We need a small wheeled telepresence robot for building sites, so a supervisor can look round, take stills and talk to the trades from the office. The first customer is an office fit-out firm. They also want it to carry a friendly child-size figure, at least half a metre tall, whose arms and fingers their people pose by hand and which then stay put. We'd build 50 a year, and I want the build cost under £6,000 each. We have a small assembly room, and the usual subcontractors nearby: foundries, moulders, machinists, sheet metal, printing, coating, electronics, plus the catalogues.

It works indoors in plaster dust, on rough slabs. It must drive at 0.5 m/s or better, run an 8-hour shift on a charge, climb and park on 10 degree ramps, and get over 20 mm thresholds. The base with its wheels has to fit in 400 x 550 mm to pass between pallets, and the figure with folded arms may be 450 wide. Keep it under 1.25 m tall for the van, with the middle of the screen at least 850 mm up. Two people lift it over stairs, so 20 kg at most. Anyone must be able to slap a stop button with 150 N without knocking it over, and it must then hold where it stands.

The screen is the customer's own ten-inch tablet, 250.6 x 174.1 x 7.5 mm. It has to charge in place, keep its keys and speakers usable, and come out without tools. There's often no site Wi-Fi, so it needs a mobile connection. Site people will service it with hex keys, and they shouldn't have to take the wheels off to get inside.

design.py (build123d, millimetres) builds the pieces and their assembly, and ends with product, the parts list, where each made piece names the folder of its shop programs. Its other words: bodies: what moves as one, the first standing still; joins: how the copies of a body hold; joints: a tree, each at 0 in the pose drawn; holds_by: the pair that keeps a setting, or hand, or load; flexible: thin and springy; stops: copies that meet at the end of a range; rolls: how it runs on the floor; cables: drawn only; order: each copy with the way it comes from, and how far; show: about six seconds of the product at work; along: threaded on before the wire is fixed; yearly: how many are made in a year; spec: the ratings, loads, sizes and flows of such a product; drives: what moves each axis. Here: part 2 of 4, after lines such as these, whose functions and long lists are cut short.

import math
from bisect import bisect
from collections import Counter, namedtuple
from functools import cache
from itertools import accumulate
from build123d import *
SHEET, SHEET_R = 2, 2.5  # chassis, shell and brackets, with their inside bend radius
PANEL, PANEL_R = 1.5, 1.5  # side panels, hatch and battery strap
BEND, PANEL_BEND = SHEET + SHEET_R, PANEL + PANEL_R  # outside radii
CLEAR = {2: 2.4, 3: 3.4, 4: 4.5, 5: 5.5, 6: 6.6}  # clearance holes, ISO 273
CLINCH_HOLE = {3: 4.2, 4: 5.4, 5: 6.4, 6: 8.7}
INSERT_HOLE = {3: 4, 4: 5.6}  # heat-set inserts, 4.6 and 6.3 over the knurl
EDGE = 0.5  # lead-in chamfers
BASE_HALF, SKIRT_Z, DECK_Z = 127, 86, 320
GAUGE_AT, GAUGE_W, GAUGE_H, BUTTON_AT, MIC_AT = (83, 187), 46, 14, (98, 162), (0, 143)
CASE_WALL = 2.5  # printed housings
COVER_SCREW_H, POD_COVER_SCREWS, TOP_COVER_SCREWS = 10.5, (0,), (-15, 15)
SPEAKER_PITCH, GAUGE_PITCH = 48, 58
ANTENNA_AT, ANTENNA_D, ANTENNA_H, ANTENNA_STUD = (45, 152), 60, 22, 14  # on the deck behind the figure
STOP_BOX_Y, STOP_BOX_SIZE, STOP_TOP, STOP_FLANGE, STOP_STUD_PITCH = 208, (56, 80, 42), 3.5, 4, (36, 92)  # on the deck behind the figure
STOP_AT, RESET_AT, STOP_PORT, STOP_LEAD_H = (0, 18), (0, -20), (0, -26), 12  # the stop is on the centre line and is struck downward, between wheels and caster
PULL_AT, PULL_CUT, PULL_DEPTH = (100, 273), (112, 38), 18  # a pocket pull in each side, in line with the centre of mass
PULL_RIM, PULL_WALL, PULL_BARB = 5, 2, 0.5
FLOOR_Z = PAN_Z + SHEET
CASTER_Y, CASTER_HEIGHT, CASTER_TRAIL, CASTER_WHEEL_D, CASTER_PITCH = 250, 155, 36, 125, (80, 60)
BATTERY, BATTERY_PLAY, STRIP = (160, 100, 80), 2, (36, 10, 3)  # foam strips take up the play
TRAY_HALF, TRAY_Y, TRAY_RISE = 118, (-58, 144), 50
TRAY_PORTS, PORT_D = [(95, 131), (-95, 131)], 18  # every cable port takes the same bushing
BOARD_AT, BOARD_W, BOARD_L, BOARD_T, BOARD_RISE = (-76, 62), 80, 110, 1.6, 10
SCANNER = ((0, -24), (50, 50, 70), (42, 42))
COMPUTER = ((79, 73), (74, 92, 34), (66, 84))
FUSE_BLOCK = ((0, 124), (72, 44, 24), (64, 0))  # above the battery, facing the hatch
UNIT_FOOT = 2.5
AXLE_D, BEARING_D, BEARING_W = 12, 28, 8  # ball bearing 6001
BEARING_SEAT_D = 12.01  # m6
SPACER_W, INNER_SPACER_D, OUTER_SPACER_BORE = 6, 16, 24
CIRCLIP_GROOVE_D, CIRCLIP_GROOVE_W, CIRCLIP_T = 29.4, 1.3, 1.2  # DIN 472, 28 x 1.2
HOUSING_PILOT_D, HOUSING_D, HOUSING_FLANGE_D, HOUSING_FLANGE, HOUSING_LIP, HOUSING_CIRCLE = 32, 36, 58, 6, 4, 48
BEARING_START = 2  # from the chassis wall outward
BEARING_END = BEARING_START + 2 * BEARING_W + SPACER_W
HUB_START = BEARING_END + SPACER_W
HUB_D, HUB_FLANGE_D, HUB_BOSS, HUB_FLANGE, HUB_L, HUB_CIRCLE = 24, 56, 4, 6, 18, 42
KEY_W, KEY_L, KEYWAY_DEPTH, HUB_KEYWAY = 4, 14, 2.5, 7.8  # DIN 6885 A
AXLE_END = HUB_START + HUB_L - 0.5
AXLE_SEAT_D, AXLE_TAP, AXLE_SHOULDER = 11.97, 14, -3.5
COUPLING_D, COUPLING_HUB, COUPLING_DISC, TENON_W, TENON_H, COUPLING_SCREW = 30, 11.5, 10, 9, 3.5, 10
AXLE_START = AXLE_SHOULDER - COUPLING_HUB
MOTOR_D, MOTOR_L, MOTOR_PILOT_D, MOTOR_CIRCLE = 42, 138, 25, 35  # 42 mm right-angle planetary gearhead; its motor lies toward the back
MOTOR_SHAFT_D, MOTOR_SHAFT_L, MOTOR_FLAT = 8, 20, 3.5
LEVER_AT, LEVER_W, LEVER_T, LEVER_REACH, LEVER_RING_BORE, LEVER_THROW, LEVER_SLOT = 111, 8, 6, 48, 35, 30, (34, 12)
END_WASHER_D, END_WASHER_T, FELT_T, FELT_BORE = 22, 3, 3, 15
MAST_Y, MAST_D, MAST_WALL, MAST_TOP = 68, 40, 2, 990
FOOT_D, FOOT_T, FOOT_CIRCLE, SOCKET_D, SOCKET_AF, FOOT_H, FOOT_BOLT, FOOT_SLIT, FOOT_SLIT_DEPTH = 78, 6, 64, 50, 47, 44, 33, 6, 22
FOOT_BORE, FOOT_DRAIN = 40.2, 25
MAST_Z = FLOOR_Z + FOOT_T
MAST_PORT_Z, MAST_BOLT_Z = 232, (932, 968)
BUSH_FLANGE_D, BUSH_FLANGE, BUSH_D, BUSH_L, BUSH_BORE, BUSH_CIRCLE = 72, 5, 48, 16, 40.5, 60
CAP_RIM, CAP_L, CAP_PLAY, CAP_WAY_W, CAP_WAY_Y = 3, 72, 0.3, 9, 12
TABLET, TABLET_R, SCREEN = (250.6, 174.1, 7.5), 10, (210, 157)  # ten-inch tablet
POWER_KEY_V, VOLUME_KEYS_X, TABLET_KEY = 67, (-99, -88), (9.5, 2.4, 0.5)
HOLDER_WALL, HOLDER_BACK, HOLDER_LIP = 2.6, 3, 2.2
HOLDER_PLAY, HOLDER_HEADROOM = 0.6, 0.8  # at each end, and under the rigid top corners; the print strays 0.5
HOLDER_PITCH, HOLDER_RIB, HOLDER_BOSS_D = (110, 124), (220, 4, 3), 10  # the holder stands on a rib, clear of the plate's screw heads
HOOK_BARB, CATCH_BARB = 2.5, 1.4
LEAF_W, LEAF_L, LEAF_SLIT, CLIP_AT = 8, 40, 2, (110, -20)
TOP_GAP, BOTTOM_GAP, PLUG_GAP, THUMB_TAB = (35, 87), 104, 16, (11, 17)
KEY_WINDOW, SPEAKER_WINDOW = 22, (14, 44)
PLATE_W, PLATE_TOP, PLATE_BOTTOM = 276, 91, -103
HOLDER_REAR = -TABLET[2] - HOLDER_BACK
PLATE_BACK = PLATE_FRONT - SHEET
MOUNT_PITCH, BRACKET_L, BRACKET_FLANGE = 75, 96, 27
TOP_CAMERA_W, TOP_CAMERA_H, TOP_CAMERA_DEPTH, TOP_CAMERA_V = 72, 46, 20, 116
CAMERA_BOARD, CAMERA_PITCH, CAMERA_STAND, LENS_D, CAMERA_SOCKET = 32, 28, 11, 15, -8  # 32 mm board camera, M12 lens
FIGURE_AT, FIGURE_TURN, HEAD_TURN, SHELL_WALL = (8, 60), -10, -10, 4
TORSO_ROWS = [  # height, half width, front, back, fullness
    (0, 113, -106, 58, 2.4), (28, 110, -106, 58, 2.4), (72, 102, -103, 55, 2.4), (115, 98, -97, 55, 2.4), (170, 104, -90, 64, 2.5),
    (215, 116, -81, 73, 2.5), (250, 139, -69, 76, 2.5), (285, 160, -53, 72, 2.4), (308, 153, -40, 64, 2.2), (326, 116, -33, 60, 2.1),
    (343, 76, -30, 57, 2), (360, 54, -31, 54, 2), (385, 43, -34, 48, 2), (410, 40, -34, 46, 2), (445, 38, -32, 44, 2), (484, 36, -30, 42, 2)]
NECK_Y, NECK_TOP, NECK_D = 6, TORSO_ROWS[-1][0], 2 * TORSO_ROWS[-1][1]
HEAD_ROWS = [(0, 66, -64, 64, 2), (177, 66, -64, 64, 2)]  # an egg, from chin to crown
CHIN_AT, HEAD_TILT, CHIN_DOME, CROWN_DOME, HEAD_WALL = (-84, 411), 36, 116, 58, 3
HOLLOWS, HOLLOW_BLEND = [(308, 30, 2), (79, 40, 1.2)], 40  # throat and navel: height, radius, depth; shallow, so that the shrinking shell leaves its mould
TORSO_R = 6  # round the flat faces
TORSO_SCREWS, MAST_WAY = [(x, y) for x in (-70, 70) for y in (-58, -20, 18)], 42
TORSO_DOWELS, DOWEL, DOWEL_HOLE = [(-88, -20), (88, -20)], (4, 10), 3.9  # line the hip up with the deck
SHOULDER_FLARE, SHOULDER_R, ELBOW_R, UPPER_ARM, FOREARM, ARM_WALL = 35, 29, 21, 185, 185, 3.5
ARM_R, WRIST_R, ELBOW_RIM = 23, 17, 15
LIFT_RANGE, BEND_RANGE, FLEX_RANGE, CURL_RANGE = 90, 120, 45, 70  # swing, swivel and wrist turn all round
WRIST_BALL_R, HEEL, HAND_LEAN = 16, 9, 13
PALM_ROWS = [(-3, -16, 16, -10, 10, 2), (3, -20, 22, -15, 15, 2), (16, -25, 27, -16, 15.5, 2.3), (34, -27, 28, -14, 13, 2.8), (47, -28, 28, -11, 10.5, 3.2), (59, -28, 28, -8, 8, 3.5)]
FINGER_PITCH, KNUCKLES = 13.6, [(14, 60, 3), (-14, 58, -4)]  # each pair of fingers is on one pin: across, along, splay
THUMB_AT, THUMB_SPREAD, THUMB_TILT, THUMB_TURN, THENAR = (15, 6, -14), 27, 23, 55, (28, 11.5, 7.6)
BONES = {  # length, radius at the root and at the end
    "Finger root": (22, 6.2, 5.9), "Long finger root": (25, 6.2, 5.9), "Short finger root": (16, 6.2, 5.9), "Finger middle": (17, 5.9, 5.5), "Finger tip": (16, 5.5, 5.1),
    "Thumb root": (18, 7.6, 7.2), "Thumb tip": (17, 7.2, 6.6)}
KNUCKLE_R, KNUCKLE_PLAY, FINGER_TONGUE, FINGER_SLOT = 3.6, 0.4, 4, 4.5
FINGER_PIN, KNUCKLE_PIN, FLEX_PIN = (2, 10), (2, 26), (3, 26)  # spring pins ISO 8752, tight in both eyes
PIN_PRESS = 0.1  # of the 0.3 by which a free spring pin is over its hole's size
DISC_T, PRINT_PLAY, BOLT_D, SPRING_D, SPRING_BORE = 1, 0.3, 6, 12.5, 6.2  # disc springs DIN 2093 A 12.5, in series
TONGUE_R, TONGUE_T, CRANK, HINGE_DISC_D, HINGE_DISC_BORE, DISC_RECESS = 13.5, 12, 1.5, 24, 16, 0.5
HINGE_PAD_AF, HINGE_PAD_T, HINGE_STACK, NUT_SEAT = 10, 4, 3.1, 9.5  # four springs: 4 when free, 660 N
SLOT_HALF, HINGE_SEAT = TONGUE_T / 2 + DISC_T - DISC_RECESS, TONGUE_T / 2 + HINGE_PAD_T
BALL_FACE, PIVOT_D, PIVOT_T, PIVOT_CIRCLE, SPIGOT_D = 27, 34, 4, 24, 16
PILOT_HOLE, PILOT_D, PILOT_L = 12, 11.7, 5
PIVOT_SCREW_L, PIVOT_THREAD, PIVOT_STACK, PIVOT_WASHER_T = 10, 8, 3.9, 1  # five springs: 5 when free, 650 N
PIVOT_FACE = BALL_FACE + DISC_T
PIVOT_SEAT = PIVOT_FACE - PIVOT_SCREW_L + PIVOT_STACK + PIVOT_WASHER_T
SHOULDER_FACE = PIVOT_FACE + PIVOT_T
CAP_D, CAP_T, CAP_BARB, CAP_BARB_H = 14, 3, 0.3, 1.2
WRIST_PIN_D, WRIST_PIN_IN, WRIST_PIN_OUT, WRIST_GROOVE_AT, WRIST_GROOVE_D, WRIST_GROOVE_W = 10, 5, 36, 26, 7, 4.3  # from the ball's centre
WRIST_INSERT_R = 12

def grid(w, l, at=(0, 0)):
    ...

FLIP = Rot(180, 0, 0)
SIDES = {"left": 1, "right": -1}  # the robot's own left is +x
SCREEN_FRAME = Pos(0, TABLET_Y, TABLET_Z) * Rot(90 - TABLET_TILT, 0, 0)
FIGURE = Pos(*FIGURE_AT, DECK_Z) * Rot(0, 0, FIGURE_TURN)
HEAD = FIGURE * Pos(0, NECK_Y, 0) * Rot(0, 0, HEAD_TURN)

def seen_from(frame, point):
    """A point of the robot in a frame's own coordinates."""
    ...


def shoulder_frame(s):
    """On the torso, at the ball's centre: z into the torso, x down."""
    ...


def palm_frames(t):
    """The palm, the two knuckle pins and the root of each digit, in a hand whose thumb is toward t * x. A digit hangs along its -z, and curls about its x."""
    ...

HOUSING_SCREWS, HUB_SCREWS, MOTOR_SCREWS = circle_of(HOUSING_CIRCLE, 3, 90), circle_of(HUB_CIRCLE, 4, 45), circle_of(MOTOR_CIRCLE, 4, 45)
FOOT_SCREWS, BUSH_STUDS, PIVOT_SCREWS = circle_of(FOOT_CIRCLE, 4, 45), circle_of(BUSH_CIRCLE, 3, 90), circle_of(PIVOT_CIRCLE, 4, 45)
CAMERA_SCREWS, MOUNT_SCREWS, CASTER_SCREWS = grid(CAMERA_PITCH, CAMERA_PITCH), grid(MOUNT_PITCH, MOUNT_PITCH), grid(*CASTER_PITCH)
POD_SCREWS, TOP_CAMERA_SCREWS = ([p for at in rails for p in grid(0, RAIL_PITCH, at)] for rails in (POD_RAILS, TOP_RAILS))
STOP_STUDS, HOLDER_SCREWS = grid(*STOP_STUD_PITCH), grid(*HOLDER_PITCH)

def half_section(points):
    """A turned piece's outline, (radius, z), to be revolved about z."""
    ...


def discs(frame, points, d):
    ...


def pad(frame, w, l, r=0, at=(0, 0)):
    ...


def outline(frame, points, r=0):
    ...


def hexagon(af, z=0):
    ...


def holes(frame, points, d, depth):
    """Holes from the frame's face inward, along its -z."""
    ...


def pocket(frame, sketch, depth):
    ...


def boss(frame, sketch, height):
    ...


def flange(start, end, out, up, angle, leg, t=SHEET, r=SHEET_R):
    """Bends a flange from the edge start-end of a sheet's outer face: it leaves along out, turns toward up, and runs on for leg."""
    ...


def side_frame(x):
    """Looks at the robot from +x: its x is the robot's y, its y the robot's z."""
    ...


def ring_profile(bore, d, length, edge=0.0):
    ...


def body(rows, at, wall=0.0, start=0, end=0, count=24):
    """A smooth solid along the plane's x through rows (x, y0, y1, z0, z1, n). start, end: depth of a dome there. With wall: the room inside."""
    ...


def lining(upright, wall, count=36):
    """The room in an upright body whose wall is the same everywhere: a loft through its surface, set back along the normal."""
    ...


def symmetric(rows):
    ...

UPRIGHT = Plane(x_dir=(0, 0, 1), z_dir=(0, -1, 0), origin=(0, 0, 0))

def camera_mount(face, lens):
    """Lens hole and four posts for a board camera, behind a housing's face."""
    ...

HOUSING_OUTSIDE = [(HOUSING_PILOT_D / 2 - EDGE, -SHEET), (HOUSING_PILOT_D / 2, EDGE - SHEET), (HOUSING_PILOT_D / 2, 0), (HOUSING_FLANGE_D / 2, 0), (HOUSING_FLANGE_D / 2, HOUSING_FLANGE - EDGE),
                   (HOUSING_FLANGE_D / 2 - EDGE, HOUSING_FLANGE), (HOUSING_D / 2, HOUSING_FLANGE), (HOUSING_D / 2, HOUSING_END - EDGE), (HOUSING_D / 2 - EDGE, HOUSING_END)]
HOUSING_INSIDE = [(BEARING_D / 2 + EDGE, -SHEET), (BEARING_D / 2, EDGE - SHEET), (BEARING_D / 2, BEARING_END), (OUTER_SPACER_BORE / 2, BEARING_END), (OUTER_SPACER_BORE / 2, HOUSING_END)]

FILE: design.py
def make_bearing_housing():
    with BuildPart() as housing:
        revolve(half_section(HOUSING_OUTSIDE + HOUSING_INSIDE[::-1]), Axis.Z)
        holes(Pos(0, 0, BEARING_START), [(0, 0)], CIRCLIP_GROOVE_D, CIRCLIP_GROOVE_W)
        holes(Pos(0, 0, HOUSING_FLANGE), HOUSING_SCREWS, CLEAR[5], HOUSING_FLANGE)
    return housing.part


STUB_R = MOTOR_SHAFT_D / 2 - 0.01
AXLE_STUB = [(STUB_R - EDGE, AXLE_START), (STUB_R, AXLE_START + EDGE), (STUB_R, AXLE_SHOULDER), (INNER_SPACER_D / 2, AXLE_SHOULDER)]
AXLE_OUTSIDE = [(INNER_SPACER_D / 2, BEARING_START), (BEARING_SEAT_D / 2, BEARING_START), (BEARING_SEAT_D / 2, BEARING_END), (AXLE_SEAT_D / 2, BEARING_END + 1),
                (AXLE_SEAT_D / 2, AXLE_END - EDGE), (AXLE_SEAT_D / 2 - EDGE, AXLE_END)]
KEY_AT = HUB_START + HUB_L / 2 - 0.5


def drilled(d, z, depth, way):
    """Half section of a blind hole from z along way, with the drill's point."""
    return half_section([(0, z), (d / 2, z), (d / 2, z + way * depth), (0, z + way * (depth + 0.3 * d))])


def make_axle():
    """Its stub has the diameter and the flat of the gearhead's shaft."""
    with BuildPart() as axle:
        revolve(half_section([(0, AXLE_START), *AXLE_STUB, *AXLE_OUTSIDE, (0, AXLE_END)]), Axis.Z)
        extrude(pad(Pos(0, 0, AXLE_START), 2, 10, 0, (MOTOR_FLAT + 1, 0)), amount=COUPLING_HUB, mode=Mode.SUBTRACT)
        revolve(drilled(4.2, AXLE_END, AXLE_TAP + 3, -1), Axis.Z, mode=Mode.SUBTRACT)
        holes(Pos(0, 0, AXLE_END), [(0, 0)], 5, AXLE_TAP)  # M5
        with BuildSketch(Plane.YZ.offset(AXLE_D / 2 - KEYWAY_DEPTH)) as keyway:
            with Locations((0, KEY_AT)):
                SlotOverall(KEY_L, KEY_W, rotation=90)
        extrude(keyway.sketch, amount=5, mode=Mode.SUBTRACT)
    return axle.part


def turned_ring(profile):
    with BuildPart() as ring:
        revolve(half_section(profile), Axis.Z)
    return ring.part


INNER_SPACER = ring_profile(AXLE_D + 0.1, INNER_SPACER_D, SPACER_W)
OUTER_SPACER = ring_profile(OUTER_SPACER_BORE, BEARING_D - 0.1, SPACER_W, 0.3)
END_WASHER = ring_profile(CLEAR[5], END_WASHER_D, END_WASHER_T, EDGE)


def make_inner_spacer():
    return turned_ring(INNER_SPACER)


def make_outer_spacer():
    return turned_ring(OUTER_SPACER)


def make_end_washer():
    return turned_ring(END_WASHER)


def make_dust_ring():
    """Cut a millimetre under the spacer that it wipes."""
    return turned_ring(ring_profile(FELT_BORE, OUTER_SPACER_BORE - 0.1, FELT_T))


# ---------------------------------------------------------------- mast and tablet

FOOT_OUTSIDE = [(FOOT_D / 2, 0), (FOOT_D / 2, FOOT_T - EDGE), (FOOT_D / 2 - EDGE, FOOT_T), (SOCKET_D / 2, FOOT_T), (SOCKET_D / 2, FOOT_H - EDGE), (SOCKET_D / 2 - EDGE, FOOT_H)]
FOOT_INSIDE = [(FOOT_BORE / 2 + EDGE, FOOT_H), (FOOT_BORE / 2, FOOT_H - EDGE), (FOOT_BORE / 2, FOOT_T), (FOOT_DRAIN / 2, FOOT_T), (FOOT_DRAIN / 2, 0)]


def make_mast_foot():
    """A slit socket that the cross bolt draws shut."""
    top = Pos(0, 0, FOOT_H)
    with BuildPart() as foot:
        revolve(half_section(FOOT_OUTSIDE + FOOT_INSIDE), Axis.Z)
        pocket(top, pad(top, FOOT_SLIT, SOCKET_D + 2), FOOT_SLIT_DEPTH)
        for s in (-1, 1):
            pocket(top, pad(top, 10, SOCKET_D, 0, (s * (SOCKET_AF / 2 + 5), 0)), FOOT_SLIT_DEPTH)
        holes(side_frame(SOCKET_D), [(0, FOOT_BOLT)], CLEAR[6], 2 * SOCKET_D)
        holes(Pos(0, 0, FOOT_T), FOOT_SCREWS, 5, FOOT_T)  # M5
    return foot.part


MAST_L = MAST_TOP - MAST_Z
MAST_HOLES = [z - MAST_Z for z in (FLOOR_Z + FOOT_BOLT, *MAST_BOLT_Z)]


def make_mast():
    with BuildPart() as mast:
        revolve(half_section(ring_profile(MAST_D - 2 * MAST_WALL, MAST_D, MAST_L)), Axis.Z)
        holes(side_frame(MAST_D), [(0, z) for z in MAST_HOLES], CLEAR[6], 2 * MAST_D)
        holes(side_frame(MAST_D), [(0, MAST_PORT_Z - MAST_Z)], PORT_D, MAST_D)
    return mast.part


BUSH_OUTSIDE = [(BUSH_FLANGE_D / 2, 0), (BUSH_FLANGE_D / 2, BUSH_FLANGE), (BUSH_D / 2, BUSH_FLANGE), (BUSH_D / 2, BUSH_L - EDGE), (BUSH_D / 2 - EDGE, BUSH_L)]
BUSH_INSIDE = [(BUSH_BORE / 2 + 1, BUSH_L), (BUSH_BORE / 2, BUSH_L - 1), (BUSH_BORE / 2, 0)]
CAP_PLUG_D = MAST_D - 2 * MAST_WALL - CAP_PLAY
CAP_OUTSIDE = [(MAST_D / 2 - 0.3, 0), (MAST_D / 2 - 0.3, CAP_RIM), (CAP_PLUG_D / 2, CAP_RIM), (CAP_PLUG_D / 2, CAP_L - 1), (CAP_PLUG_D / 2 - 1, CAP_L)]


def make_deck_bush():
    with BuildPart() as bush:
        revolve(half_section(BUSH_OUTSIDE + BUSH_INSIDE), Axis.Z)
        holes(Pos(0, 0, BUSH_FLANGE), BUSH_STUDS, CLEAR[4], BUSH_FLANGE)
    return bush.part


def make_mast_cap():
    """A long plug that keeps the bracket bolts from crushing the tube. The leads are laid into its open grooves."""
    end = Pos(0, 0, CAP_L)
    with BuildPart() as cap:
        revolve(half_section([(0, 0), *CAP_OUTSIDE, (0, CAP_L)]), Axis.Z)
        for s in (-1, 1):
            pocket(end, pad(end, CAP_WAY_W, 20, CAP_WAY_W / 2 - 0.01, (0, s * (CAP_WAY_Y + 10 - CAP_WAY_W / 2))), CAP_L)
        holes(side_frame(MAST_D), [(0, MAST_TOP + CAP_RIM - z) for z in MAST_BOLT_Z], 7, 2 * MAST_D)
    return cap.part


def make_left_bracket():
    """In the frame of the screen: a cheek beside the mast, and a flange behind the plate."""
    half, x = BRACKET_L / 2, MAST_D / 2
    back = Pos(0, 0, PLATE_BACK)
    cheek = Plane.YZ.offset(x + SHEET).location
    (_, v0, n0), (_, v1, n1) = (seen_from(SCREEN_FRAME, (0, MAST_Y, z)) for z in MAST_BOLT_Z)
    start = PLATE_BACK - BEND - 8
    with BuildPart() as bracket:
        boss(back * FLIP, pad(back, BRACKET_FLANGE - BEND, BRACKET_L, 0, (x + (BRACKET_FLANGE + BEND) / 2, 0)), SHEET)
        flange((x + BEND, -half, PLATE_BACK), (x + BEND, half, PLATE_BACK), (-1, 0, 0), (0, 0, -1), 90, 8)
        boss(cheek * FLIP, outline(cheek, [(-half, start), (half, start), (half, start - 4), (v1 + 10, n1 - 12), (-half, n0 - 14)]), SHEET)
        fillet(bracket.edges().filter_by(Axis.Z).group_by(Axis.X)[-1], 4)
        holes(cheek, [(v0, n0), (v1, n1)], CLEAR[6], SHEET)
        holes(back, [p for p in MOUNT_SCREWS if p[0] > 0], CLINCH_HOLE[4], SHEET)
    return bracket.part


def make_right_bracket():
    with BuildPart() as bracket:
        add(mirror(make_left_bracket(), about=Plane.YZ, mode=Mode.PRIVATE))
    return bracket.part


def make_tablet_plate():
    w, tab, crest = PLATE_W / 2, TOP_CAMERA_W / 2, TOP_CAMERA_V + TOP_CAMERA_H / 2
    with BuildPart() as plate:
        extrude(outline(Pos(), [(-w, PLATE_BOTTOM), (w, PLATE_BOTTOM), (w, PLATE_TOP), (tab, PLATE_TOP), (tab, crest), (-tab, crest), (-tab, PLATE_TOP), (-w, PLATE_TOP)], 2), amount=-SHEET)
        holes(Pos(), MOUNT_SCREWS, CLEAR[4], SHEET)
        holes(Pos(), HOLDER_SCREWS, CLEAR[3], SHEET)
        holes(Pos(0, TOP_CAMERA_V, 0), TOP_CAMERA_SCREWS, CLEAR[3], SHEET)
        holes(Pos(0, TOP_CAMERA_V, 0), [(0, CAMERA_SOCKET)], PORT_D, SHEET)
    return plate.part


def make_tablet_holder():
    """The tablet stands behind two fixed hooks at the bottom, and snaps under the catch at the top, which rides on two leaves cut from the back and lets go at about 15 N."""
    w, l, t = TABLET
    w, high, r, middle = w + 2 * HOLDER_PLAY, l + HOLDER_HEADROOM, TABLET_R - 1, (0, HOLDER_HEADROOM / 2)
    rim, floor, back, lip = Pos(0, 0, HOLDER_LIP), Pos(0, 0, -t), Pos(0, 0, HOLDER_REAR), PRINT_PLAY
    hook = [(-l / 2 - 0.5, lip), (HOOK_BARB - l / 2, lip), (HOOK_BARB - l / 2, lip + 1), (-l / 2, HOLDER_LIP), (-l / 2 - 0.5, HOLDER_LIP)]
    root = l / 2 + HOLDER_HEADROOM + 0.5
    catch = [(root, -t), (l / 2, -t), (l / 2, lip), (l / 2 - CATCH_BARB, lip), (l / 2 - CATCH_BARB, lip + 0.5), (l / 2, HOLDER_LIP), (root, HOLDER_LIP)]
    span, rib_w, rib_h = HOLDER_RIB
    with BuildSketch(Plane(back)) as rib:
        RectangleRounded(span + rib_w, HOLDER_PITCH[1] + rib_w, 2 * rib_w)
        RectangleRounded(span - rib_w, HOLDER_PITCH[1] - rib_w, rib_w, mode=Mode.SUBTRACT)
        with Locations(*HOLDER_SCREWS):
            Circle(HOLDER_BOSS_D / 2)
    with BuildPart() as holder:
        boss(rim * FLIP, pad(rim, w + 2 * HOLDER_WALL, high + 2 * HOLDER_WALL, r + HOLDER_WALL, middle), HOLDER_LIP - HOLDER_REAR)
        fillet(holder.faces().sort_by(Axis.Z)[-1].edges(), 1)
        pocket(rim, pad(rim, w, high, r, middle), HOLDER_LIP + t)
        extrude(outline(Plane.YZ.location, hook), amount=w / 2 - r - 10, both=True)
        extrude(outline(Plane.YZ.location, catch), amount=TOP_GAP[0], both=True)
        for across, x, s in [(TOP_GAP[1] - TOP_GAP[0], k * sum(TOP_GAP) / 2, 1) for k in (-1, 1)] + [(BOTTOM_GAP, 0, -1)]:
            pocket(rim, pad(rim, across, 10, 0, (x, s * l / 2)), HOLDER_LIP + t)
            pocket(floor, pad(floor, across, 10, 0, (x, s * (l / 2 + 4))), HOLDER_BACK)
        pocket(rim, pad(rim, 10, PLUG_GAP, 0, (w / 2, 0)), HOLDER_LIP + t)
        pocket(floor, pad(floor, 2 * (TOP_GAP[0] + LEAF_L), LEAF_SLIT, 0.9, (0, l / 2 - 1 - LEAF_W - LEAF_SLIT / 2)), HOLDER_BACK)
        windows = [(10, KEY_WINDOW, (-w / 2, POWER_KEY_V)), (KEY_WINDOW + 4, 10, (sum(VOLUME_KEYS_X) / 2, l / 2))]
        windows += [(10, SPEAKER_WINDOW[1] - SPEAKER_WINDOW[0], (w / 2, s * sum(SPEAKER_WINDOW) / 2)) for s in (-1, 1)]
        for across, deep, at in windows:  # under the rim, for the tablet's keys and speakers
            extrude(pad(floor, across, deep, 0, at), amount=t - 1, mode=Mode.SUBTRACT)
        boss(back, pad(back, THUMB_TAB[0] + 1, THUMB_TAB[1], 1, (0.5 - w / 2 - HOLDER_WALL - THUMB_TAB[0] / 2, 0)), 8)
        extrude(rib.sketch, amount=-rib_h)
        holes(floor, HOLDER_SCREWS, INSERT_HOLE[3], HOLDER_BACK + rib_h)  # the inserts bear on the plate, so no screw clamps nylon
    return holder.part


def make_top_camera_housing():
    with BuildPart() as housing:
        extrude(pad(Pos(), TOP_CAMERA_W, TOP_CAMERA_H, 2), amount=TOP_CAMERA_DEPTH)
        fillet(housing.faces().sort_by(Axis.Z)[-1].edges(), 1.5)
        extrude(pad(Pos(), TOP_CAMERA_W - 2 * CASE_WALL, TOP_CAMERA_H - 2 * CASE_WALL, 1), amount=TOP_CAMERA_DEPTH - CASE_WALL, mode=Mode.SUBTRACT)
        holes(side_frame(TOP_CAMERA_W / 2), [(v, COVER_SCREW_H) for v in TOP_COVER_SCREWS], CLEAR[3], TOP_CAMERA_W)
        camera_mount(Pos(0, 0, TOP_CAMERA_DEPTH), (0, 0))
    return housing.part


def make_stop_housing():
    """Carries the stop button and the reset button; their lead goes down through the deck."""
    w, l, h = STOP_BOX_SIZE
    face = Pos(0, 0, h)
    with BuildPart() as housing:
        extrude(pad(Pos(), w, l, 5), amount=h)
        fillet(housing.faces().sort_by(Axis.Z)[-1].edges(), 2)
        extrude(pad(Pos(), *(pitch + 10 for pitch in STOP_STUD_PITCH), 3), amount=STOP_FLANGE)
        extrude(pad(Pos(), w - 2 * CASE_WALL, l - 2 * CASE_WALL, 5 - CASE_WALL), amount=h - STOP_TOP, mode=Mode.SUBTRACT)
        holes(face, [STOP_AT], 16.2, STOP_TOP)
        holes(face, [RESET_AT], 8.2, STOP_TOP)
        holes(Pos(0, 0, STOP_FLANGE), STOP_STUDS, CLEAR[3], STOP_FLANGE)
    return housing.part


# ---------------------------------------------------------------- figure: nylon shells, filled and painted

def mast_in(frame):
    return tuple(seen_from(frame, (0, MAST_Y, DECK_Z)))[:2]


def pivot_seat(frame, depth):
    """Holes for a pivot plate's pilot and its four inserts, behind its seat."""
    seat = frame * Pos(0, 0, SHOULDER_FACE) * FLIP
    holes(seat, [(0, 0)], PILOT_HOLE, 2 * depth)
    holes(seat, PIVOT_SCREWS, INSERT_HOLE[3], depth)


def torso_form(wall=0):
    """The torso's outside, or with wall the room in it: flat at hips, shoulders and neck, with rounded edges."""
    skin = body(symmetric(TORSO_ROWS), UPRIGHT, count=30)
    with BuildPart() as form:
        add(lining(skin, wall) if wall else skin)
        flats = [Pos(0, 0, wall), Pos(0, 0, NECK_TOP - wall) * FLIP, *(shoulder_frame(s) * Pos(0, 0, SHOULDER_FACE + wall) for s in SIDES.values())]
        for flat in flats[2 * (not wall):]:
            holes(flat, [(0, 0)], 300 if flat in flats[:2] else 150, 60)
        fillet([edge for face in form.faces().filter_by(GeomType.PLANE) for edge in face.edges()], TORSO_R - wall)
        for height, radius, depth in HOLLOWS:
            at, normal = skin.find_intersection_points(Axis((0, -200, height), (0, 1, 0)))[0]
            with Locations(at + normal * (radius - depth)):
                Sphere(radius + wall, mode=Mode.SUBTRACT)
        fillet([edge for face in form.faces().filter_by(GeomType.SPHERE) for edge in face.edges()], HOLLOW_BLEND - wall)
    return form.part


def make_torso():
    """A closed shell of one wall; its holes are drilled after moulding."""
    with BuildPart() as torso:
        add(torso_form())
        add(torso_form(SHELL_WALL), mode=Mode.SUBTRACT)
        for s in SIDES.values():
            pivot_seat(shoulder_frame(s), SHELL_WALL + 1)
        for points, d in ((TORSO_SCREWS, INSERT_HOLE[4]), (TORSO_DOWELS, DOWEL_HOLE)):
            holes(Pos(0, 0, SHELL_WALL + 1), points, d, SHELL_WALL + 1)
        for z in (SHELL_WALL + 1, NECK_TOP):
            holes(Pos(0, 0, z), [mast_in(FIGURE)], MAST_WAY, SHELL_WALL + 1)
    return torso.part


def make_head():
    """Origin on the neck's axis, level with the deck."""
    axis = Plane(Pos(0, *CHIN_AT) * Rot(-HEAD_TILT, 0, 0) * UPRIGHT.location)
    egg = dict(rows=symmetric(HEAD_ROWS), at=axis, start=CHIN_DOME, end=CROWN_DOME)
    neck = [(0, NECK_TOP), *((half + 1, h) for h, half, *_ in TORSO_ROWS[:-5:-1]), (0, TORSO_ROWS[-4][0])]
    with BuildPart() as room:
        add(body(wall=HEAD_WALL, **egg))
        holes(Pos(0, 0, NECK_TOP + 4), [(0, 0)], NECK_D + 16, 110)
    with BuildPart() as head:
        add(body(**egg))
        add(room.part, mode=Mode.SUBTRACT)
        revolve(half_section(neck), Axis.Z, mode=Mode.SUBTRACT)
        holes(Pos(0, 0, 600), [mast_in(HEAD)], MAST_WAY, 600 - NECK_TOP)
    return head.part


HINGE = Rot(90, 0, 0)  # z along a ball's hinge pin, x as the ball's, y toward its neck


def hinge_slot(inner, sweep):
    """The room of a tongue that reaches TONGUE_R to the outside and inner to the inside, over its sweep. Its two ends are the stops."""
    way = lambda a, across, along: (across * math.cos(a) + along * math.sin(a), across * math.sin(a) - along * math.cos(a))
    b = math.radians(sweep)
    with BuildSketch(Plane(HINGE)) as sketch:
        Circle(TONGUE_R + PRINT_PLAY)
        Polygon((0, 0), (-TONGUE_R, 0), way(0, -TONGUE_R, 60), way(b / 2, 0, 70), way(b, inner, 60), way(b, inner, 0), align=None)
    return sketch.sketch


def tongue(inner, length):
    """With a lead-in all round, and a recess for its lining."""
    with BuildSketch(Plane(HINGE)) as sketch:
        Circle(TONGUE_R)
        Polygon((-TONGUE_R, 0), (-TONGUE_R, -length), (inner, -length), (inner, 0), align=None)
    with BuildPart() as blade:
        extrude(sketch.sketch, amount=TONGUE_T / 2, both=True)
        chamfer(blade.faces().filter_by(Axis.Y).edges(), EDGE)
        holes(HINGE * Pos(0, 0, TONGUE_T / 2), [(0, 0)], BOLT_D + PRINT_PLAY, TONGUE_T)
        holes(HINGE * FLIP * Pos(0, 0, TONGUE_T / 2), [(0, 0)], HINGE_DISC_D + PRINT_PLAY, DISC_RECESS)
    return blade.part


def ball_works(inner, sweep):
    """What shoulder and elbow balls share: slot, spigot for the pivot's lining, and the pockets of pad, springs and nut."""
    face, outside = Pos(0, 0, BALL_FACE), HINGE * Pos(0, 0, 40)
    extrude(hinge_slot(inner, sweep), amount=SLOT_HALF, both=True, mode=Mode.SUBTRACT)
    boss(face, discs(face, [(0, 0)], SPIGOT_D), DISC_T - PRINT_PLAY)
    holes(Pos(0, 0, PIVOT_FACE), [(0, 0)], SPRING_BORE, PIVOT_SCREW_L)
    holes(Pos(0, 0, PIVOT_SEAT), [(0, 0)], SPRING_D + 0.4, 12)
    holes(outside, [(0, 0)], BOLT_D + PRINT_PLAY, 80)
    holes(outside, [(0, 0)], SPRING_D + 0.4, 40 - HINGE_SEAT + 0.5)
    extrude(Plane(HINGE) * hexagon(HINGE_PAD_AF + PRINT_PLAY), amount=HINGE_SEAT, mode=Mode.SUBTRACT)
    extrude(Plane(HINGE * FLIP) * hexagon(10 + PRINT_PLAY, NUT_SEAT), amount=40, mode=Mode.SUBTRACT)


def cap_seat(radius):
    return radius - CAP_T - 1.2

def cap_pockets(radius):
    for frame in (HINGE, HINGE * FLIP):
        holes(frame * Pos(0, 0, 40), [(0, 0)], CAP_D, 40 - cap_seat(radius))
        groove = CAP_BARB_H + PRINT_PLAY
        holes(frame * Pos(0, 0, cap_seat(radius) + groove), [(0, 0)], CAP_D + 2 * CAP_BARB + PRINT_PLAY, groove)  # takes the cap's barb


def make_shoulder_ball():
    """A ball that flares into the torso's face, except in the armpit, where the upper arm's rim passes."""
    top, recess = Pos(0, 0, SHOULDER_FACE), PIVOT_D + 3
    with BuildPart() as ball:
        revolve(half_section([(0, -6), (SHOULDER_R - 0.8, -6), (SHOULDER_FLARE, SHOULDER_FACE - 0.8), (0, SHOULDER_FACE - 0.8)]), Axis.Z)
        split(bisect_by=Plane.YZ.offset(PIVOT_D / 2 + 1), keep=Keep.BOTTOM)
        Sphere(SHOULDER_R)
        pocket(top, pad(top, 2 * recess, recess, recess / 2 - 0.01, (recess / 2, 0)), SHOULDER_FACE - BALL_FACE)  # takes the pivot plate
        ball_works(TONGUE_R, LIFT_RANGE)
        cap_pockets(SHOULDER_R)
    return ball.part


def make_elbow_ball():
    with BuildPart() as ball:
        Sphere(ELBOW_R)
        extrude(discs(Pos(), [(0, 0)], PIVOT_D), amount=BALL_FACE)
        chamfer(ball.faces().sort_by(Axis.Z)[-1].edges(), EDGE)
        ball_works(CRANK, BEND_RANGE)
        cap_pockets(ELBOW_R)
    return ball.part


def limb_section(skin, wall, closed):
    """Half section of a limb: its skin through (radius, z), hollow between the two z of closed."""
    curve = ThreePointArc if len(skin) == 3 else Spline
    with BuildSketch(Plane.XZ) as sketch:
        with BuildLine():
            curve(*skin)
            Polyline(skin[-1], (0, skin[-1][1]), (0, skin[0][1]), skin[0])
        make_face()
        with BuildSketch(mode=Mode.SUBTRACT):
            with BuildLine():
                room = [(r - wall, z) for r, z in skin]
                curve(*room)
                Polyline(room[-1], (0, room[-1][1]), (0, room[0][1]), room[0])
            make_face()
            with Locations((0, sum(closed) / 2)):
                Rectangle(80, closed[0] - closed[1], mode=Mode.INTERSECT)
    return sketch.sketch


def make_upper_arm():
    """Origin at the shoulder's centre."""
    elbow = Pos(0, 0, -UPPER_ARM)
    skin = [(23.5, -19.5), (24.4, -80), (22, ELBOW_RIM - UPPER_ARM)]
    with BuildPart() as arm:
        revolve(limb_section(skin, ARM_WALL, (-38, PIVOT_FACE + 15 - UPPER_ARM)), Axis.Z)
        fillet(arm.faces().sort_by(Axis.Z)[0].edges(), 2)
        Sphere(SHOULDER_R + 0.5, mode=Mode.SUBTRACT)
        add(tongue(TONGUE_R, SHOULDER_R + 4))
        holes(elbow * Pos(0, 0, PIVOT_FACE + PIVOT_T), [(0, 0)], PIVOT_D + 1.2, 30)
        pivot_seat(elbow, 8)  # the pilot's hole lets the powder out
    return arm.part


def make_forearm():
    """Origin at the elbow's centre. Its end is cupped round the wrist's ball."""
    wrist = Pos(0, 0, -FOREARM - HEEL)
    skin = [(21, -13), (23.2, -40), (23.5, -70), (21, -130), (WRIST_R, -FOREARM)]
    set_screw = wrist * Pos(0, 0, WRIST_GROOVE_AT) * Rot(0, -90, 0)
    with BuildPart() as arm:
        revolve(limb_section(skin, ARM_WALL, (-48, 30 - FOREARM)), Axis.Z)
        fillet(arm.faces().sort_by(Axis.Z)[0].edges(), 2)
        Sphere(ELBOW_R + 0.5, mode=Mode.SUBTRACT)
        with Locations(wrist):
            Sphere(WRIST_BALL_R + 0.5, mode=Mode.SUBTRACT)
        holes(Rot(0, BEND_RANGE, 0) * Pos(0, 0, 90), [(0, 0)], 2 * ARM_R + 1.5, 90 - ELBOW_RIM + 2)  # cut away for the tight bend
        add(tongue(CRANK, 34))
        holes(wrist * FLIP, [(0, 0)], WRIST_PIN_D + PRINT_PLAY, WRIST_PIN_OUT + 8)
        holes(set_screw * Pos(0, 0, 25), [(0, 0)], INSERT_HOLE[4], 25 - WRIST_INSERT_R + 6)
        holes(set_screw * Pos(0, 0, 25), [(0, 0)], CLEAR[4], 22)
    return arm.part


def past_knuckle(frame, way):
    """What lies beyond a segment's end, toward way along z. The back of this roof stops the joint when it is straight, the front when it is curled."""
    with BuildSketch(Plane(frame * side_frame(0))) as sketch:
        Polygon(*[(0, 0), (20, -way * 20 * math.tan(math.radians(CURL_RANGE / 2))), (20, way * 20), (-20, way * 20), (-20, 0)][::way], align=None)
        Circle(KNUCKLE_R, mode=Mode.SUBTRACT)
    return sketch.sketch


def knuckle_room(frame):
    return discs(frame, [(0, 0)], 2 * (KNUCKLE_R + KNUCKLE_PLAY))


def barrel(length, root_r, end_r, tip=False):
    """A segment's body along -z, with a round tip or the fork that takes the next segment."""
    end, reach = Pos(0, 0, -length), 0 if tip else KNUCKLE_R + 1
    with BuildPart() as blank:
        revolve(half_section([(0, KNUCKLE_R + 1), (0, -length - reach), (end_r, -length - reach), (root_r, KNUCKLE_R + 1)]), Axis.Z)
        if tip:
            fillet(blank.faces().sort_by(Axis.Z)[0].edges(), end_r - 0.5)
        else:
            extrude(past_knuckle(end, -1), amount=20, both=True, mode=Mode.SUBTRACT)
            extrude(knuckle_room(end * side_frame(0)), amount=FINGER_SLOT / 2, both=True, mode=Mode.SUBTRACT)
            holes(end * side_frame(20), [(0, 0)], FINGER_PIN[0], 40)
    return blank.part


def segment_of(name):
    """Origin on the pin through its tongue."""
    with BuildPart() as segment:
        add(barrel(*BONES[name], tip=name.endswith("tip")))
        extrude(past_knuckle(Pos(), 1), amount=20, both=True, mode=Mode.SUBTRACT)
        for s in (-1, 1):
            extrude(knuckle_room(side_frame(s * FINGER_TONGUE / 2)), amount=s * 10, mode=Mode.SUBTRACT)
        holes(side_frame(20), [(0, 0)], FINGER_PIN[0], 40)
    return segment.part


def make_finger_root():
    return segment_of("Finger root")


def make_long_finger_root():
    return segment_of("Long finger root")


def make_short_finger_root():
    return segment_of("Short finger root")


def make_finger_middle():
    return segment_of("Finger middle")


def make_finger_tip():
    return segment_of("Finger tip")


def make_thumb_root():
    return segment_of("Thumb root")


def make_thumb_tip():
    return segment_of("Thumb tip")


def flex_slot():
    """The room of the wrist pin in the hand's ball. Its two ends are the stops."""
    r = WRIST_PIN_D / 2
    turned = lambda s, across, up: tuple((Rot(0, 0, -s * FLEX_RANGE) * Pos(s * across, up)).position)[:2]
    with BuildSketch(Plane.YZ) as sketch:
        Circle(math.hypot(r, WRIST_PIN_IN) + PRINT_PLAY)
        Polygon((0, 0), turned(1, r, 0), turned(1, r, 30), turned(-1, r, 30), turned(-1, r, 0), align=None)
    return sketch.sketch


@cache
def make_right_hand():
    """Wrist ball, palm and ball of the thumb, with a fork for each digit."""
    palm, pins, roots = palm_frames(1)
    stubs = [(10, BONES["Finger root"][1], BONES["Finger root"][1])] * 4 + [THENAR]
    with BuildPart() as hand:
        add(body(PALM_ROWS, Plane(palm * Plane(origin=(0, 0, 0), x_dir=(0, 0, -1), z_dir=(0, -1, 0)).location), count=10))
        for frame in (pins[0] * Pos(2, 0, 0), pins[1] * Pos(-2, 0, 0)):
            extrude(past_knuckle(frame, -1), amount=FINGER_PITCH + 3, both=True, mode=Mode.SUBTRACT)
            extrude(knuckle_room(frame * side_frame(0)), amount=FINGER_PITCH + 3, both=True, mode=Mode.SUBTRACT)
        for root, stub in zip(roots, stubs):
            add(barrel(*stub).moved(root * Pos(0, 0, stub[0])))
        with Locations(roots[-1] * Pos(0, 0, THENAR[0] + 3)):
            Sphere(THENAR[1] + 0.2)
        Sphere(WRIST_BALL_R, rotation=(0, 90, 0))
        extrude(flex_slot(), amount=(WRIST_PIN_D + PRINT_PLAY) / 2, both=True, mode=Mode.SUBTRACT)
        holes(side_frame(30), [(0, 0)], FLEX_PIN[0], 60)
    return hand.part


def make_left_hand():
    with BuildPart() as hand:
        add(mirror(make_right_hand(), about=Plane.YZ, mode=Mode.PRIVATE))
    return hand.part


PIVOT_OUTSIDE = [(PILOT_D / 2 - EDGE, -PIVOT_T - PILOT_L), (PILOT_D / 2, EDGE - PIVOT_T - PILOT_L), (PILOT_D / 2, -PIVOT_T), (PIVOT_D / 2, -PIVOT_T), (PIVOT_D / 2, -EDGE), (PIVOT_D / 2 - EDGE, 0)]


def make_pivot_plate():
    with BuildPart() as plate:
        revolve(half_section([(2, -PIVOT_T - PILOT_L), *PIVOT_OUTSIDE, (2, 0)]), Axis.Z)  # M4 through
        with Locations(*PIVOT_SCREWS):
            CounterSinkHole(CLEAR[3] / 2, 6.72 / 2, PIVOT_T, counter_sink_angle=90)
    return plate.part


def make_pivot_disc():
    return turned_ring(ring_profile(SPIGOT_D + PRINT_PLAY, PIVOT_D, DISC_T))


def make_hinge_disc():
    return turned_ring(ring_profile(HINGE_DISC_BORE, HINGE_DISC_D, DISC_T))


def make_hinge_pad():
    """Keeps the tongue's drag off the springs and the screw."""
    with BuildPart() as block:
        extrude(hexagon(HINGE_PAD_AF), amount=HINGE_PAD_T)
        holes(Pos(0, 0, HINGE_PAD_T), [(0, 0)], SPRING_BORE, HINGE_PAD_T)
    return block.part


def make_wrist_pin():
    """Turns in the forearm; the hand hinges on the spring pin through its end."""
    r = WRIST_PIN_D / 2
    with BuildPart() as pin:
        revolve(half_section([(0, -WRIST_PIN_IN), (r - EDGE, -WRIST_PIN_IN), (r, EDGE - WRIST_PIN_IN), (r, WRIST_PIN_OUT - EDGE), (r - EDGE, WRIST_PIN_OUT), (0, WRIST_PIN_OUT)]), Axis.Z)
        z0, z1 = WRIST_GROOVE_AT - WRIST_GROOVE_W / 2, WRIST_GROOVE_AT + WRIST_GROOVE_W / 2
        revolve(half_section([(WRIST_GROOVE_D / 2, z0), (r, z0), (r, z1), (WRIST_GROOVE_D / 2, z1)]), Axis.Z, mode=Mode.SUBTRACT)
        holes(side_frame(r), [(0, 0)], FLEX_PIN[0], WRIST_PIN_D)
    return pin.part


# ---------------------------------------------------------------- standard parts

SOCKET_HEAD = {2: (3.8, 1.5), 3: (5.5, 2.5), 5: (8.5, 4), 6: (10, 5)}  # ISO 4762: head, key
BUTTON_HEAD = {3: (5.7, 1.65, 2), 4: (7.6, 2.2, 2.5), 5: (9.5, 2.75, 3), 6: (10.5, 3.3, 4)}  # ISO 7380: head, height, key
SUNK_HEAD = {3: (6.72, 2)}  # ISO 10642: head, key
CLINCH_BODY = {3: (6.3, 1.5), 4: (7.9, 2), 5: (8.7, 2), 6: (11, 4)}


def shank(d, length):
    return [(0, -length), (0.39 * d, -length), (d / 2, 0.11 * d - length)]


def keyed_screw(profile, key, top, depth):
    with BuildPart() as screw:
        revolve(half_section(profile), Axis.Z)
        extrude(hexagon(key, top), amount=-depth, mode=Mode.SUBTRACT)
    return screw.part


def make_socket_screw(d, length):
    head, key = SOCKET_HEAD[d]
    return keyed_screw([*shank(d, length), (d / 2, 0), (head / 2, 0), (head / 2, 0.9 * d), (head / 2 - 0.1 * d, d), (0, d)], key, d, 0.55 * d)


def make_button_screw(d, length):
    head, height, key = BUTTON_HEAD[d]
    with BuildPart() as screw:
        with BuildSketch(Plane.XZ):
            with BuildLine():
                Polyline((0.62 * key, height), (0, height), *shank(d, length), (d / 2, 0), (head / 2, 0), (head / 2, 0.15 * height))
                RadiusArc((head / 2, 0.15 * height), (0.62 * key, height), -0.7 * head)
            make_face()
        revolve(axis=Axis.Z)
        extrude(hexagon(key, height), amount=-0.6 * height, mode=Mode.SUBTRACT)
    return screw.part


def make_sunk_screw(d, length):
    head, key = SUNK_HEAD[d]
    return keyed_screw([*shank(d, length), (d / 2, (d - head) / 2), (head / 2, 0), (0, 0)], key, 0, 0.4 * d)


def make_set_screw(d, length):
    return keyed_screw([*shank(d, length), (d / 2, 0), (0, 0)], d / 2, 0, 0.45 * d)


def make_pivot_screw():
    """Origin where its shoulder bears."""
    r, top = BOLT_D / 2 - 0.02, PIVOT_SCREW_L + 3
    return keyed_screw([*shank(4, PIVOT_THREAD), (2, 0), (r, 0), (r, PIVOT_SCREW_L), (5, PIVOT_SCREW_L), (5, top - EDGE), (5 - EDGE, top), (0, top)], 3, top, 2.2)


def make_spring_pin(d, length):
    r, half = (d + PIN_PRESS) / 2, length / 2
    return turned_ring([(0.6 * r, -half), (0.85 * r, -half), (r, EDGE - half), (r, half - EDGE), (0.85 * r, half), (0.6 * r, half)])


def make_dowel(d, length):
    return turned_ring([(0, 0), (d / 2 - 0.4, 0), (d / 2, 0.4), (d / 2, length - 0.4), (d / 2 - 0.4, length), (0, length)])


def make_nut(d, af, height, collar=0.0):
    with BuildPart() as nut:
        extrude(hexagon(af), amount=height)
        if collar:
            extrude(discs(Pos(0, 0, height), [(0, 0)], af - 0.6), amount=collar)
        holes(Pos(0, 0, height + collar), [(0, 0)], d, height + collar)
    return nut.part


def make_washer(bore, d, t):
    return turned_ring(ring_profile(bore, d, t))


def make_clinch_nut(d):
    across, height = CLINCH_BODY[d]
    return turned_ring([(d / 2, -0.9), (CLINCH_HOLE[d] / 2, -0.9), (CLINCH_HOLE[d] / 2, 0), (across / 2, 0), (across / 2, height), (d / 2, height)])


def make_insert(d, length):
    return turned_ring([(d / 2, -length), (INSERT_HOLE[d] / 2, -length), (INSERT_HOLE[d] / 2, 0), (d / 2, 0)])


def make_stud(d, length):
    return turned_ring([(0, 0), (d / 2, 0), (d / 2, length - 0.4), (d / 2 - 0.4, length), (0, length)])


def make_hinge_cap():
    r = CAP_D / 2 - 0.05
    return turned_ring([(r - 1.2, 0), (r - 0.3, 0), (CAP_D / 2 + CAP_BARB, CAP_BARB_H), (r, CAP_BARB_H), (r, CAP_T), (0, CAP_T), (0, CAP_T - 1), (r - 1.2, CAP_T - 1)])


CLIP_RISE = 3.5


def make_cable_clip():
    with BuildPart() as clip:
        extrude(pad(Pos(), 16, 16, 2), amount=1.2)
        extrude(pad(Pos(), 8, 6), amount=CLIP_RISE + 3)
        holes(side_frame(8), [(0, CLIP_RISE)], 3, 16)
        extrude(pad(Pos(0, 0, CLIP_RISE), 10, 2), amount=4, mode=Mode.SUBTRACT)
    return clip.part


def make_bushing():
    return turned_ring([(7, -6), (PORT_D / 2 - EDGE, -6), (PORT_D / 2, -5), (PORT_D / 2, 0), (10.5, 0), (10.5, 1.5), (7, 1.5)])


def make_pocket_pull():
    """A closed pocket for four fingers. Its top wall bears on the panel's edge, and a catch at each end keeps it in."""
    (w, l), face = (size - 0.2 for size in PULL_CUT), Pos(0, 0, PULL_WALL)
    barb = PULL_CUT[0] / 2 + PULL_BARB
    with BuildPart() as pull:
        extrude(pad(Pos(), w + 2 * PULL_RIM, l + 2 * PULL_RIM, 8), amount=PULL_WALL)
        chamfer(pull.faces().sort_by(Axis.Z)[-1].edges(), 1)
        extrude(pad(Pos(), w, l, 4), amount=-PULL_DEPTH)
        chamfer(pull.faces().sort_by(Axis.Z)[0].edges(), 1)
        extrude(half_section([(-barb, -PANEL), (barb, -PANEL), (w / 2, -8), (-w / 2, -8)]), amount=8, both=True)
        pocket(face, pad(face, w - 2 * PULL_WALL, l - 2 * PULL_WALL, 2), PULL_DEPTH)
    return pull.part


def make_tray_post():
    with BuildPart() as post:
        extrude(hexagon(7), amount=TRAY_RISE)
        holes(FLIP, [(0, 0)], 4, 10)
        holes(Pos(0, 0, TRAY_RISE), [(0, 0)], 4, 10)
    return post.part


def make_circlip():
    with BuildPart() as clip:
        with BuildSketch():
            Circle(CIRCLIP_GROOVE_D / 2)
            Circle(OUTER_SPACER_BORE / 2, mode=Mode.SUBTRACT)
            Rectangle(8, 20, align=(Align.CENTER, Align.MIN), mode=Mode.SUBTRACT)
        extrude(amount=CIRCLIP_T)
    return clip.part


def make_key():
    with BuildPart() as key:
        with BuildSketch():
            SlotOverall(KEY_L, KEY_W)
        extrude(amount=KEY_W)
    return key.part


def make_coupling_hub():
    """The shaft enters at z = 0, with its flat toward +x."""
    top = Pos(0, 0, COUPLING_HUB + TENON_H)
    with BuildSketch(Plane(top)) as bore:
        Circle(MOTOR_SHAFT_D / 2)
        with Locations((MOTOR_FLAT + 1.02, 0)):
            Rectangle(2, 10, mode=Mode.SUBTRACT)
    with BuildPart() as hub:
        revolve(half_section(ring_profile(0, COUPLING_D, COUPLING_HUB + TENON_H, EDGE)), Axis.Z)
        for s in (-1, 1):
            pocket(top, pad(top, COUPLING_D, COUPLING_D, 0, (0, s * (TENON_W + COUPLING_D) / 2)), TENON_H)
        pocket(top, bore.sketch, COUPLING_HUB + TENON_H)
        holes(side_frame(COUPLING_D / 2), [(0, COUPLING_HUB / 2)], 5, COUPLING_D / 2)
    return hub.part


def make_coupling_disc():
    with BuildPart() as disc:
        extrude(discs(Pos(), [(0, 0)], COUPLING_D), amount=COUPLING_DISC)
        for face in (FLIP * Rot(0, 0, 90), Pos(0, 0, COUPLING_DISC)):
            pocket(face, pad(face, COUPLING_D + 2, TENON_W + 0.02), TENON_H + 0.2)
    return disc.part



PLUG, PLUG_H = (9, 7), 6  # each lead ends in a keyed plug
SCANNER_BASE, SCANNER_PLUG_Z = 42, 12
COMPUTER_PLUGS = {"router": (-29, -30), "scanner": (-29, -18), "top camera": (-29, -6), "link": (-29, 30), "pod camera": (29, -30), "microphone": (29, -16), "audio": (29, -2), "supply": (29, 28)}
ROUTER_PLUGS = {"computer": (-28, -4), "supply": (28, 16), "main aerial": (-14, 24), "second aerial": (-3, 24), "Wi-Fi aerial": (8, 24)}
AMPLIFIER_PLUGS = {"supply": (-16, 12), "audio": (16, 12), "speaker": (0, 12)}
FUSE_PLUGS = {"switch": (-19.5, 12), "gauge": (-6.5, 12), "amplifier": (6.5, 12), "logic": (19.5, 12), "ground": (-19.5, 0), "computer": (-6.5, 0), "router": (6.5, 0),
              "charger": (-19.5, -12), "converter": (-6.5, -12), "12 V in": (6.5, -12), "relay": (19.5, -12)}
RELAY_PLUGS = {"supply": (8, 12), "stop": (8, -12), "load": (-8, -12), "brake feed": (-8, 12)}
CONVERTER_PLUGS = {"in": (-8, 0), "out": (8, 0)}
BATTERY_PLUGS = {"load": (60, -40), "charge": (-60, -40)}
MOTOR_PLUGS = {"motor": 127, "brake": 131, "encoder": 134.5}  # behind the axle


def unit_case(size, feet, plugs=()):
    """A case that is cut back to its flange round each screw, with sockets on its top."""
    w, l, h = size
    top, outward = Pos(0, 0, h), lambda c: c + math.copysign(4, c) * bool(c)
    extrude(pad(Pos(), w, l, 3), amount=h)
    for x, y in grid(*feet):
        pocket(top, pad(top, 16, 16 if y else 8, 3.9, (outward(x), outward(y))), h - UNIT_FOOT)
    holes(top, grid(*feet), CLEAR[3], h)
    for at in plugs:
        extrude(pad(top, *PLUG, 0, at), amount=PLUG_H)


def make_scanner():
    _, (w, l, h), feet = SCANNER
    with BuildPart() as scanner:
        unit_case((w, l, SCANNER_BASE), feet)
        extrude(pad(Pos(0, 0, SCANNER_PLUG_Z - PLUG[1] / 2), PLUG[0], PLUG_H, 0, (0, (l + PLUG_H) / 2)), amount=PLUG[1])
        revolve(half_section([(0, SCANNER_BASE), (20, SCANNER_BASE), (18, h - 2), (16, h), (0, h)]), Axis.Z)
    return scanner.part


def make_computer():
    _, size, feet = COMPUTER
    with BuildPart() as computer:
        unit_case(size, feet, COMPUTER_PLUGS.values())
        with Locations((0, 0, size[2])), GridLocations(6, 0, 7, 1):
            Box(3, size[1], 12, mode=Mode.SUBTRACT)
    return computer.part


def make_boxed_unit(unit, plugs):
    with BuildPart() as box:
        unit_case(*unit[1:], plugs.values())
    return box.part


def make_fuse_block():
    """Fuses in front, terminals behind."""
    _, size, feet = FUSE_BLOCK
    with BuildPart() as block:
        unit_case(size, feet)
        for at in FUSE_PLUGS.values():
            extrude(pad(Pos(), *PLUG, 0, at), amount=-PLUG_H)
        with Locations((0, 0, size[2] + 4)), GridLocations(12, 18, 4, 2):
            Box(4, 11, 8)
    return block.part


def make_battery():
    with BuildPart() as battery:
        extrude(pad(Pos(), *BATTERY[:2], 5), amount=BATTERY[2])
        for at in BATTERY_PLUGS.values():
            extrude(pad(Pos(0, 0, BATTERY[2]), 14, 8, 0, at), amount=PLUG_H)
    return battery.part


def make_antenna():
    r = ANTENNA_D / 2
    with BuildPart() as antenna:
        revolve(half_section([(0, -ANTENNA_STUD), (8, -ANTENNA_STUD), (8, 0), (r, 0), (r - 2, ANTENNA_H), (0, ANTENNA_H)]), Axis.Z)
        fillet(antenna.faces().sort_by(Axis.Z)[-1].edges(), 10)
    return antenna.part


def make_gearmotor():
    """The bevel stage behind the face at z = 0; planetary stages, motor, brake and encoder cap along x."""
    r = MOTOR_D / 2
    seat, (near, far) = LEVER_RING_BORE / 2 + 0.45, (LEVER_AT + s * (LEVER_W / 2 + 0.05) for s in (-1, 1))
    steps = [(0, r), (r, r), (r, 61), (r - 1, 61), (r - 1, 105), (r, 105), (r, near), (seat, near), (seat, far), (r, far), (r, 123), (r - 2, 123), (r - 2, MOTOR_L - 2), (r - 4, MOTOR_L), (0, MOTOR_L)]
    with BuildPart() as motor:
        extrude(pad(Pos(), MOTOR_D, MOTOR_D, 3), amount=-MOTOR_D)
        add(turned_ring([(max(radius - 0.5, 0), x) for radius, x in steps]).moved(Pos(0, 0, -r) * Rot(0, 90, 0)))
        extrude(discs(Pos(), [(0, 0)], MOTOR_PILOT_D), amount=SHEET)
        holes(Pos(0, 0, SHEET), [(0, 0)], MOTOR_SHAFT_D + 0.04, 14)
        holes(Pos(), MOTOR_SCREWS, 4, 8)
        extrude(pad(Pos(), 13, 9, 0, (MOTOR_L - 7.5, 0)), amount=-8)
    return motor.part


def make_gearmotor_shaft():
    r = MOTOR_SHAFT_D / 2 - 0.01
    with BuildPart() as shaft:
        revolve(half_section([(0, -12), (r, -12), (r, MOTOR_SHAFT_L - EDGE), (r - EDGE, MOTOR_SHAFT_L), (0, MOTOR_SHAFT_L)]), Axis.Z)
        extrude(pad(Pos(0, 0, 4), 10, 2, 0, (0, MOTOR_FLAT + 1)), amount=MOTOR_SHAFT_L, mode=Mode.SUBTRACT)
    return shaft.part


def make_brake_lever():
    """The brake's cam ring, about z. Turned, it lifts the armature and opens the brake's switch."""
    with BuildPart() as lever:
        with BuildSketch():
            Circle(MOTOR_D / 2 - 0.5)
            with Locations((0, LEVER_REACH / 2)):
                SlotOverall(LEVER_REACH, LEVER_T, rotation=90)
            Circle(LEVER_RING_BORE / 2, mode=Mode.SUBTRACT)
        extrude(amount=LEVER_W / 2, both=True)
    return lever.part


def make_caster_plate():
    with BuildPart() as plate:
        extrude(pad(Pos(), *(pitch + 20 for pitch in CASTER_PITCH), 8), amount=-2.5)
        revolve(half_section([(0, -2.5), (30, -2.5), (30, -9), (8, -9), (8, -15.1), (12, -15.1), (12, -18), (0, -18)]), Axis.Z)
        holes(Pos(), CASTER_SCREWS, CLEAR[6], 2.5)
    return plate.part


CASTER_AXLE = (CASTER_TRAIL, CASTER_WHEEL_D / 2 - CASTER_HEIGHT)


def make_caster_fork():
    y, z = CASTER_AXLE
    with BuildPart() as fork:
        revolve(half_section([(8.05, -9), (30, -9), (30, -15), (8.05, -15)]), Axis.Z)
        for x in (-21.5, 19):
            extrude(outline(side_frame(x), [(-20, -13), (20, -13), (y + 14, z + 4), (y + 8, z - 12), (y - 10, z - 10)]), amount=2.5, dir=(1, 0, 0))
        extrude(discs(side_frame(0), [CASTER_AXLE], 8), amount=21.5, both=True)
    return fork.part


def make_caster_wheel():
    r = CASTER_WHEEL_D / 2
    half = [(4.05, 18.8), (11, 18.8), (14, 5), (r - 15, 5), (r - 12, 16), (r, 16)]
    with BuildPart() as wheel:
        revolve(half_section(half + [(x, -z) for x, z in half[::-1]]), Axis.Z)
        fillet(wheel.edges().filter_by(GeomType.CIRCLE).filter_by(lambda e: e.radius > r - 1), 8)
    return wheel.part


def make_tablet():
    w, l, t = TABLET
    with BuildPart() as tablet:
        extrude(pad(Pos(), w, l, TABLET_R), amount=-t)
        fillet(tablet.faces().sort_by(Axis.Z)[0].edges(), 3)
        pocket(Pos(), pad(Pos(), *SCREEN), 0.2)
        holes(Pos(), [(w / 2 - 10, 0)], 11, 0.3)  # home button
        holes(Pos(), [(10 - w / 2, 0)], 3, 0.3)  # its own camera
        extrude(pad(side_frame(w / 2), 6.7, 1.5, 0.7, (0, -t / 2)), amount=-7, mode=Mode.SUBTRACT)  # Lightning socket
        long, thick, proud = TABLET_KEY
        for at in [(-w / 2, POWER_KEY_V, 90), *((x, l / 2, 0) for x in VOLUME_KEYS_X)]:
            extrude(pad(Pos(*at[:2], -t / 2) * Rot(0, 0, at[2]), long, 2 * proud), amount=thick)
    return tablet.part


TABLET_PLUG_L = 19


def make_tablet_plug():
    with BuildPart() as plug:
        extrude(pad(Pos(), 8, 4.6, 2.2), amount=TABLET_PLUG_L)
        extrude(pad(Pos(), 6.7, 1.5, 0.7), amount=-6.7)
    return plug.part


def make_camera():
    """Origin on the board's front."""
    r = LENS_D / 2
    with BuildPart() as camera:
        extrude(pad(Pos(), CAMERA_BOARD, CAMERA_BOARD, 1), amount=-BOARD_T)
        extrude(pad(Pos(), 15, 15, 1), amount=5)
        revolve(half_section([(0, 5), (6, 5), (6, 8), (r, 8), (r, 12.5), (r - 1.5, 12.5), (3, 13.6), (0, 13.9)]), Axis.Z)
        extrude(pad(Pos(0, 0, -BOARD_T), 9, 4, 0, (0, CAMERA_SOCKET)), amount=-4)
        holes(Pos(), CAMERA_SCREWS, CLEAR[2], BOARD_T)
    return camera.part


SPEAKER_DEPTH, GAUGE_DEPTH, MIC_DEPTH, BUTTON_DEPTH, STOP_DEPTH, SWITCH_DEPTH, JACK_DEPTH, UNIT_FLANGE = 26, 13, 4.5, 14, 36, 17.1, 13, 3


def make_speaker():
    with BuildPart() as speaker:
        extrude(pad(Pos(), SPEAKER_PITCH + 10, SPEAKER_PITCH + 10, 5), amount=UNIT_FLANGE)
        revolve(half_section([(0, 0), (27, 0), (27, UNIT_FLANGE), (16, 15), (18, 15), (18, SPEAKER_DEPTH), (0, SPEAKER_DEPTH)]), Axis.Z)
        revolve(half_section([(0, 0), (26, 0), (8, 9), (0, 6)]), Axis.Z, mode=Mode.SUBTRACT)
        holes(Pos(0, 0, UNIT_FLANGE), grid(SPEAKER_PITCH, SPEAKER_PITCH), CLEAR[4], UNIT_FLANGE)
    return speaker.part


def make_gauge():
    with BuildPart() as gauge:
        extrude(pad(Pos(), GAUGE_PITCH + 8, 22, 2), amount=UNIT_FLANGE)
        extrude(pad(Pos(), GAUGE_W - 0.6, GAUGE_H - 0.6, 1), amount=-SHEET)
        extrude(pad(Pos(), 42, 18), amount=GAUGE_DEPTH)
        holes(Pos(0, 0, UNIT_FLANGE), grid(GAUGE_PITCH, 0), CLEAR[4], UNIT_FLANGE)
    return gauge.part


def make_microphone():
    return turned_ring([(0, 0), (4.85, 0), (4.85, MIC_DEPTH), (0, MIC_DEPTH)])


def make_push_button():
    return turned_ring([(0, -BUTTON_DEPTH), (3.2, -BUTTON_DEPTH), (3.2, -8), (4, -8), (4, 0), (5.8, 0), (5.8, 1), (5, 1.8), (3.4, 1.8), (3.4, 2.6), (0, 2.8)])
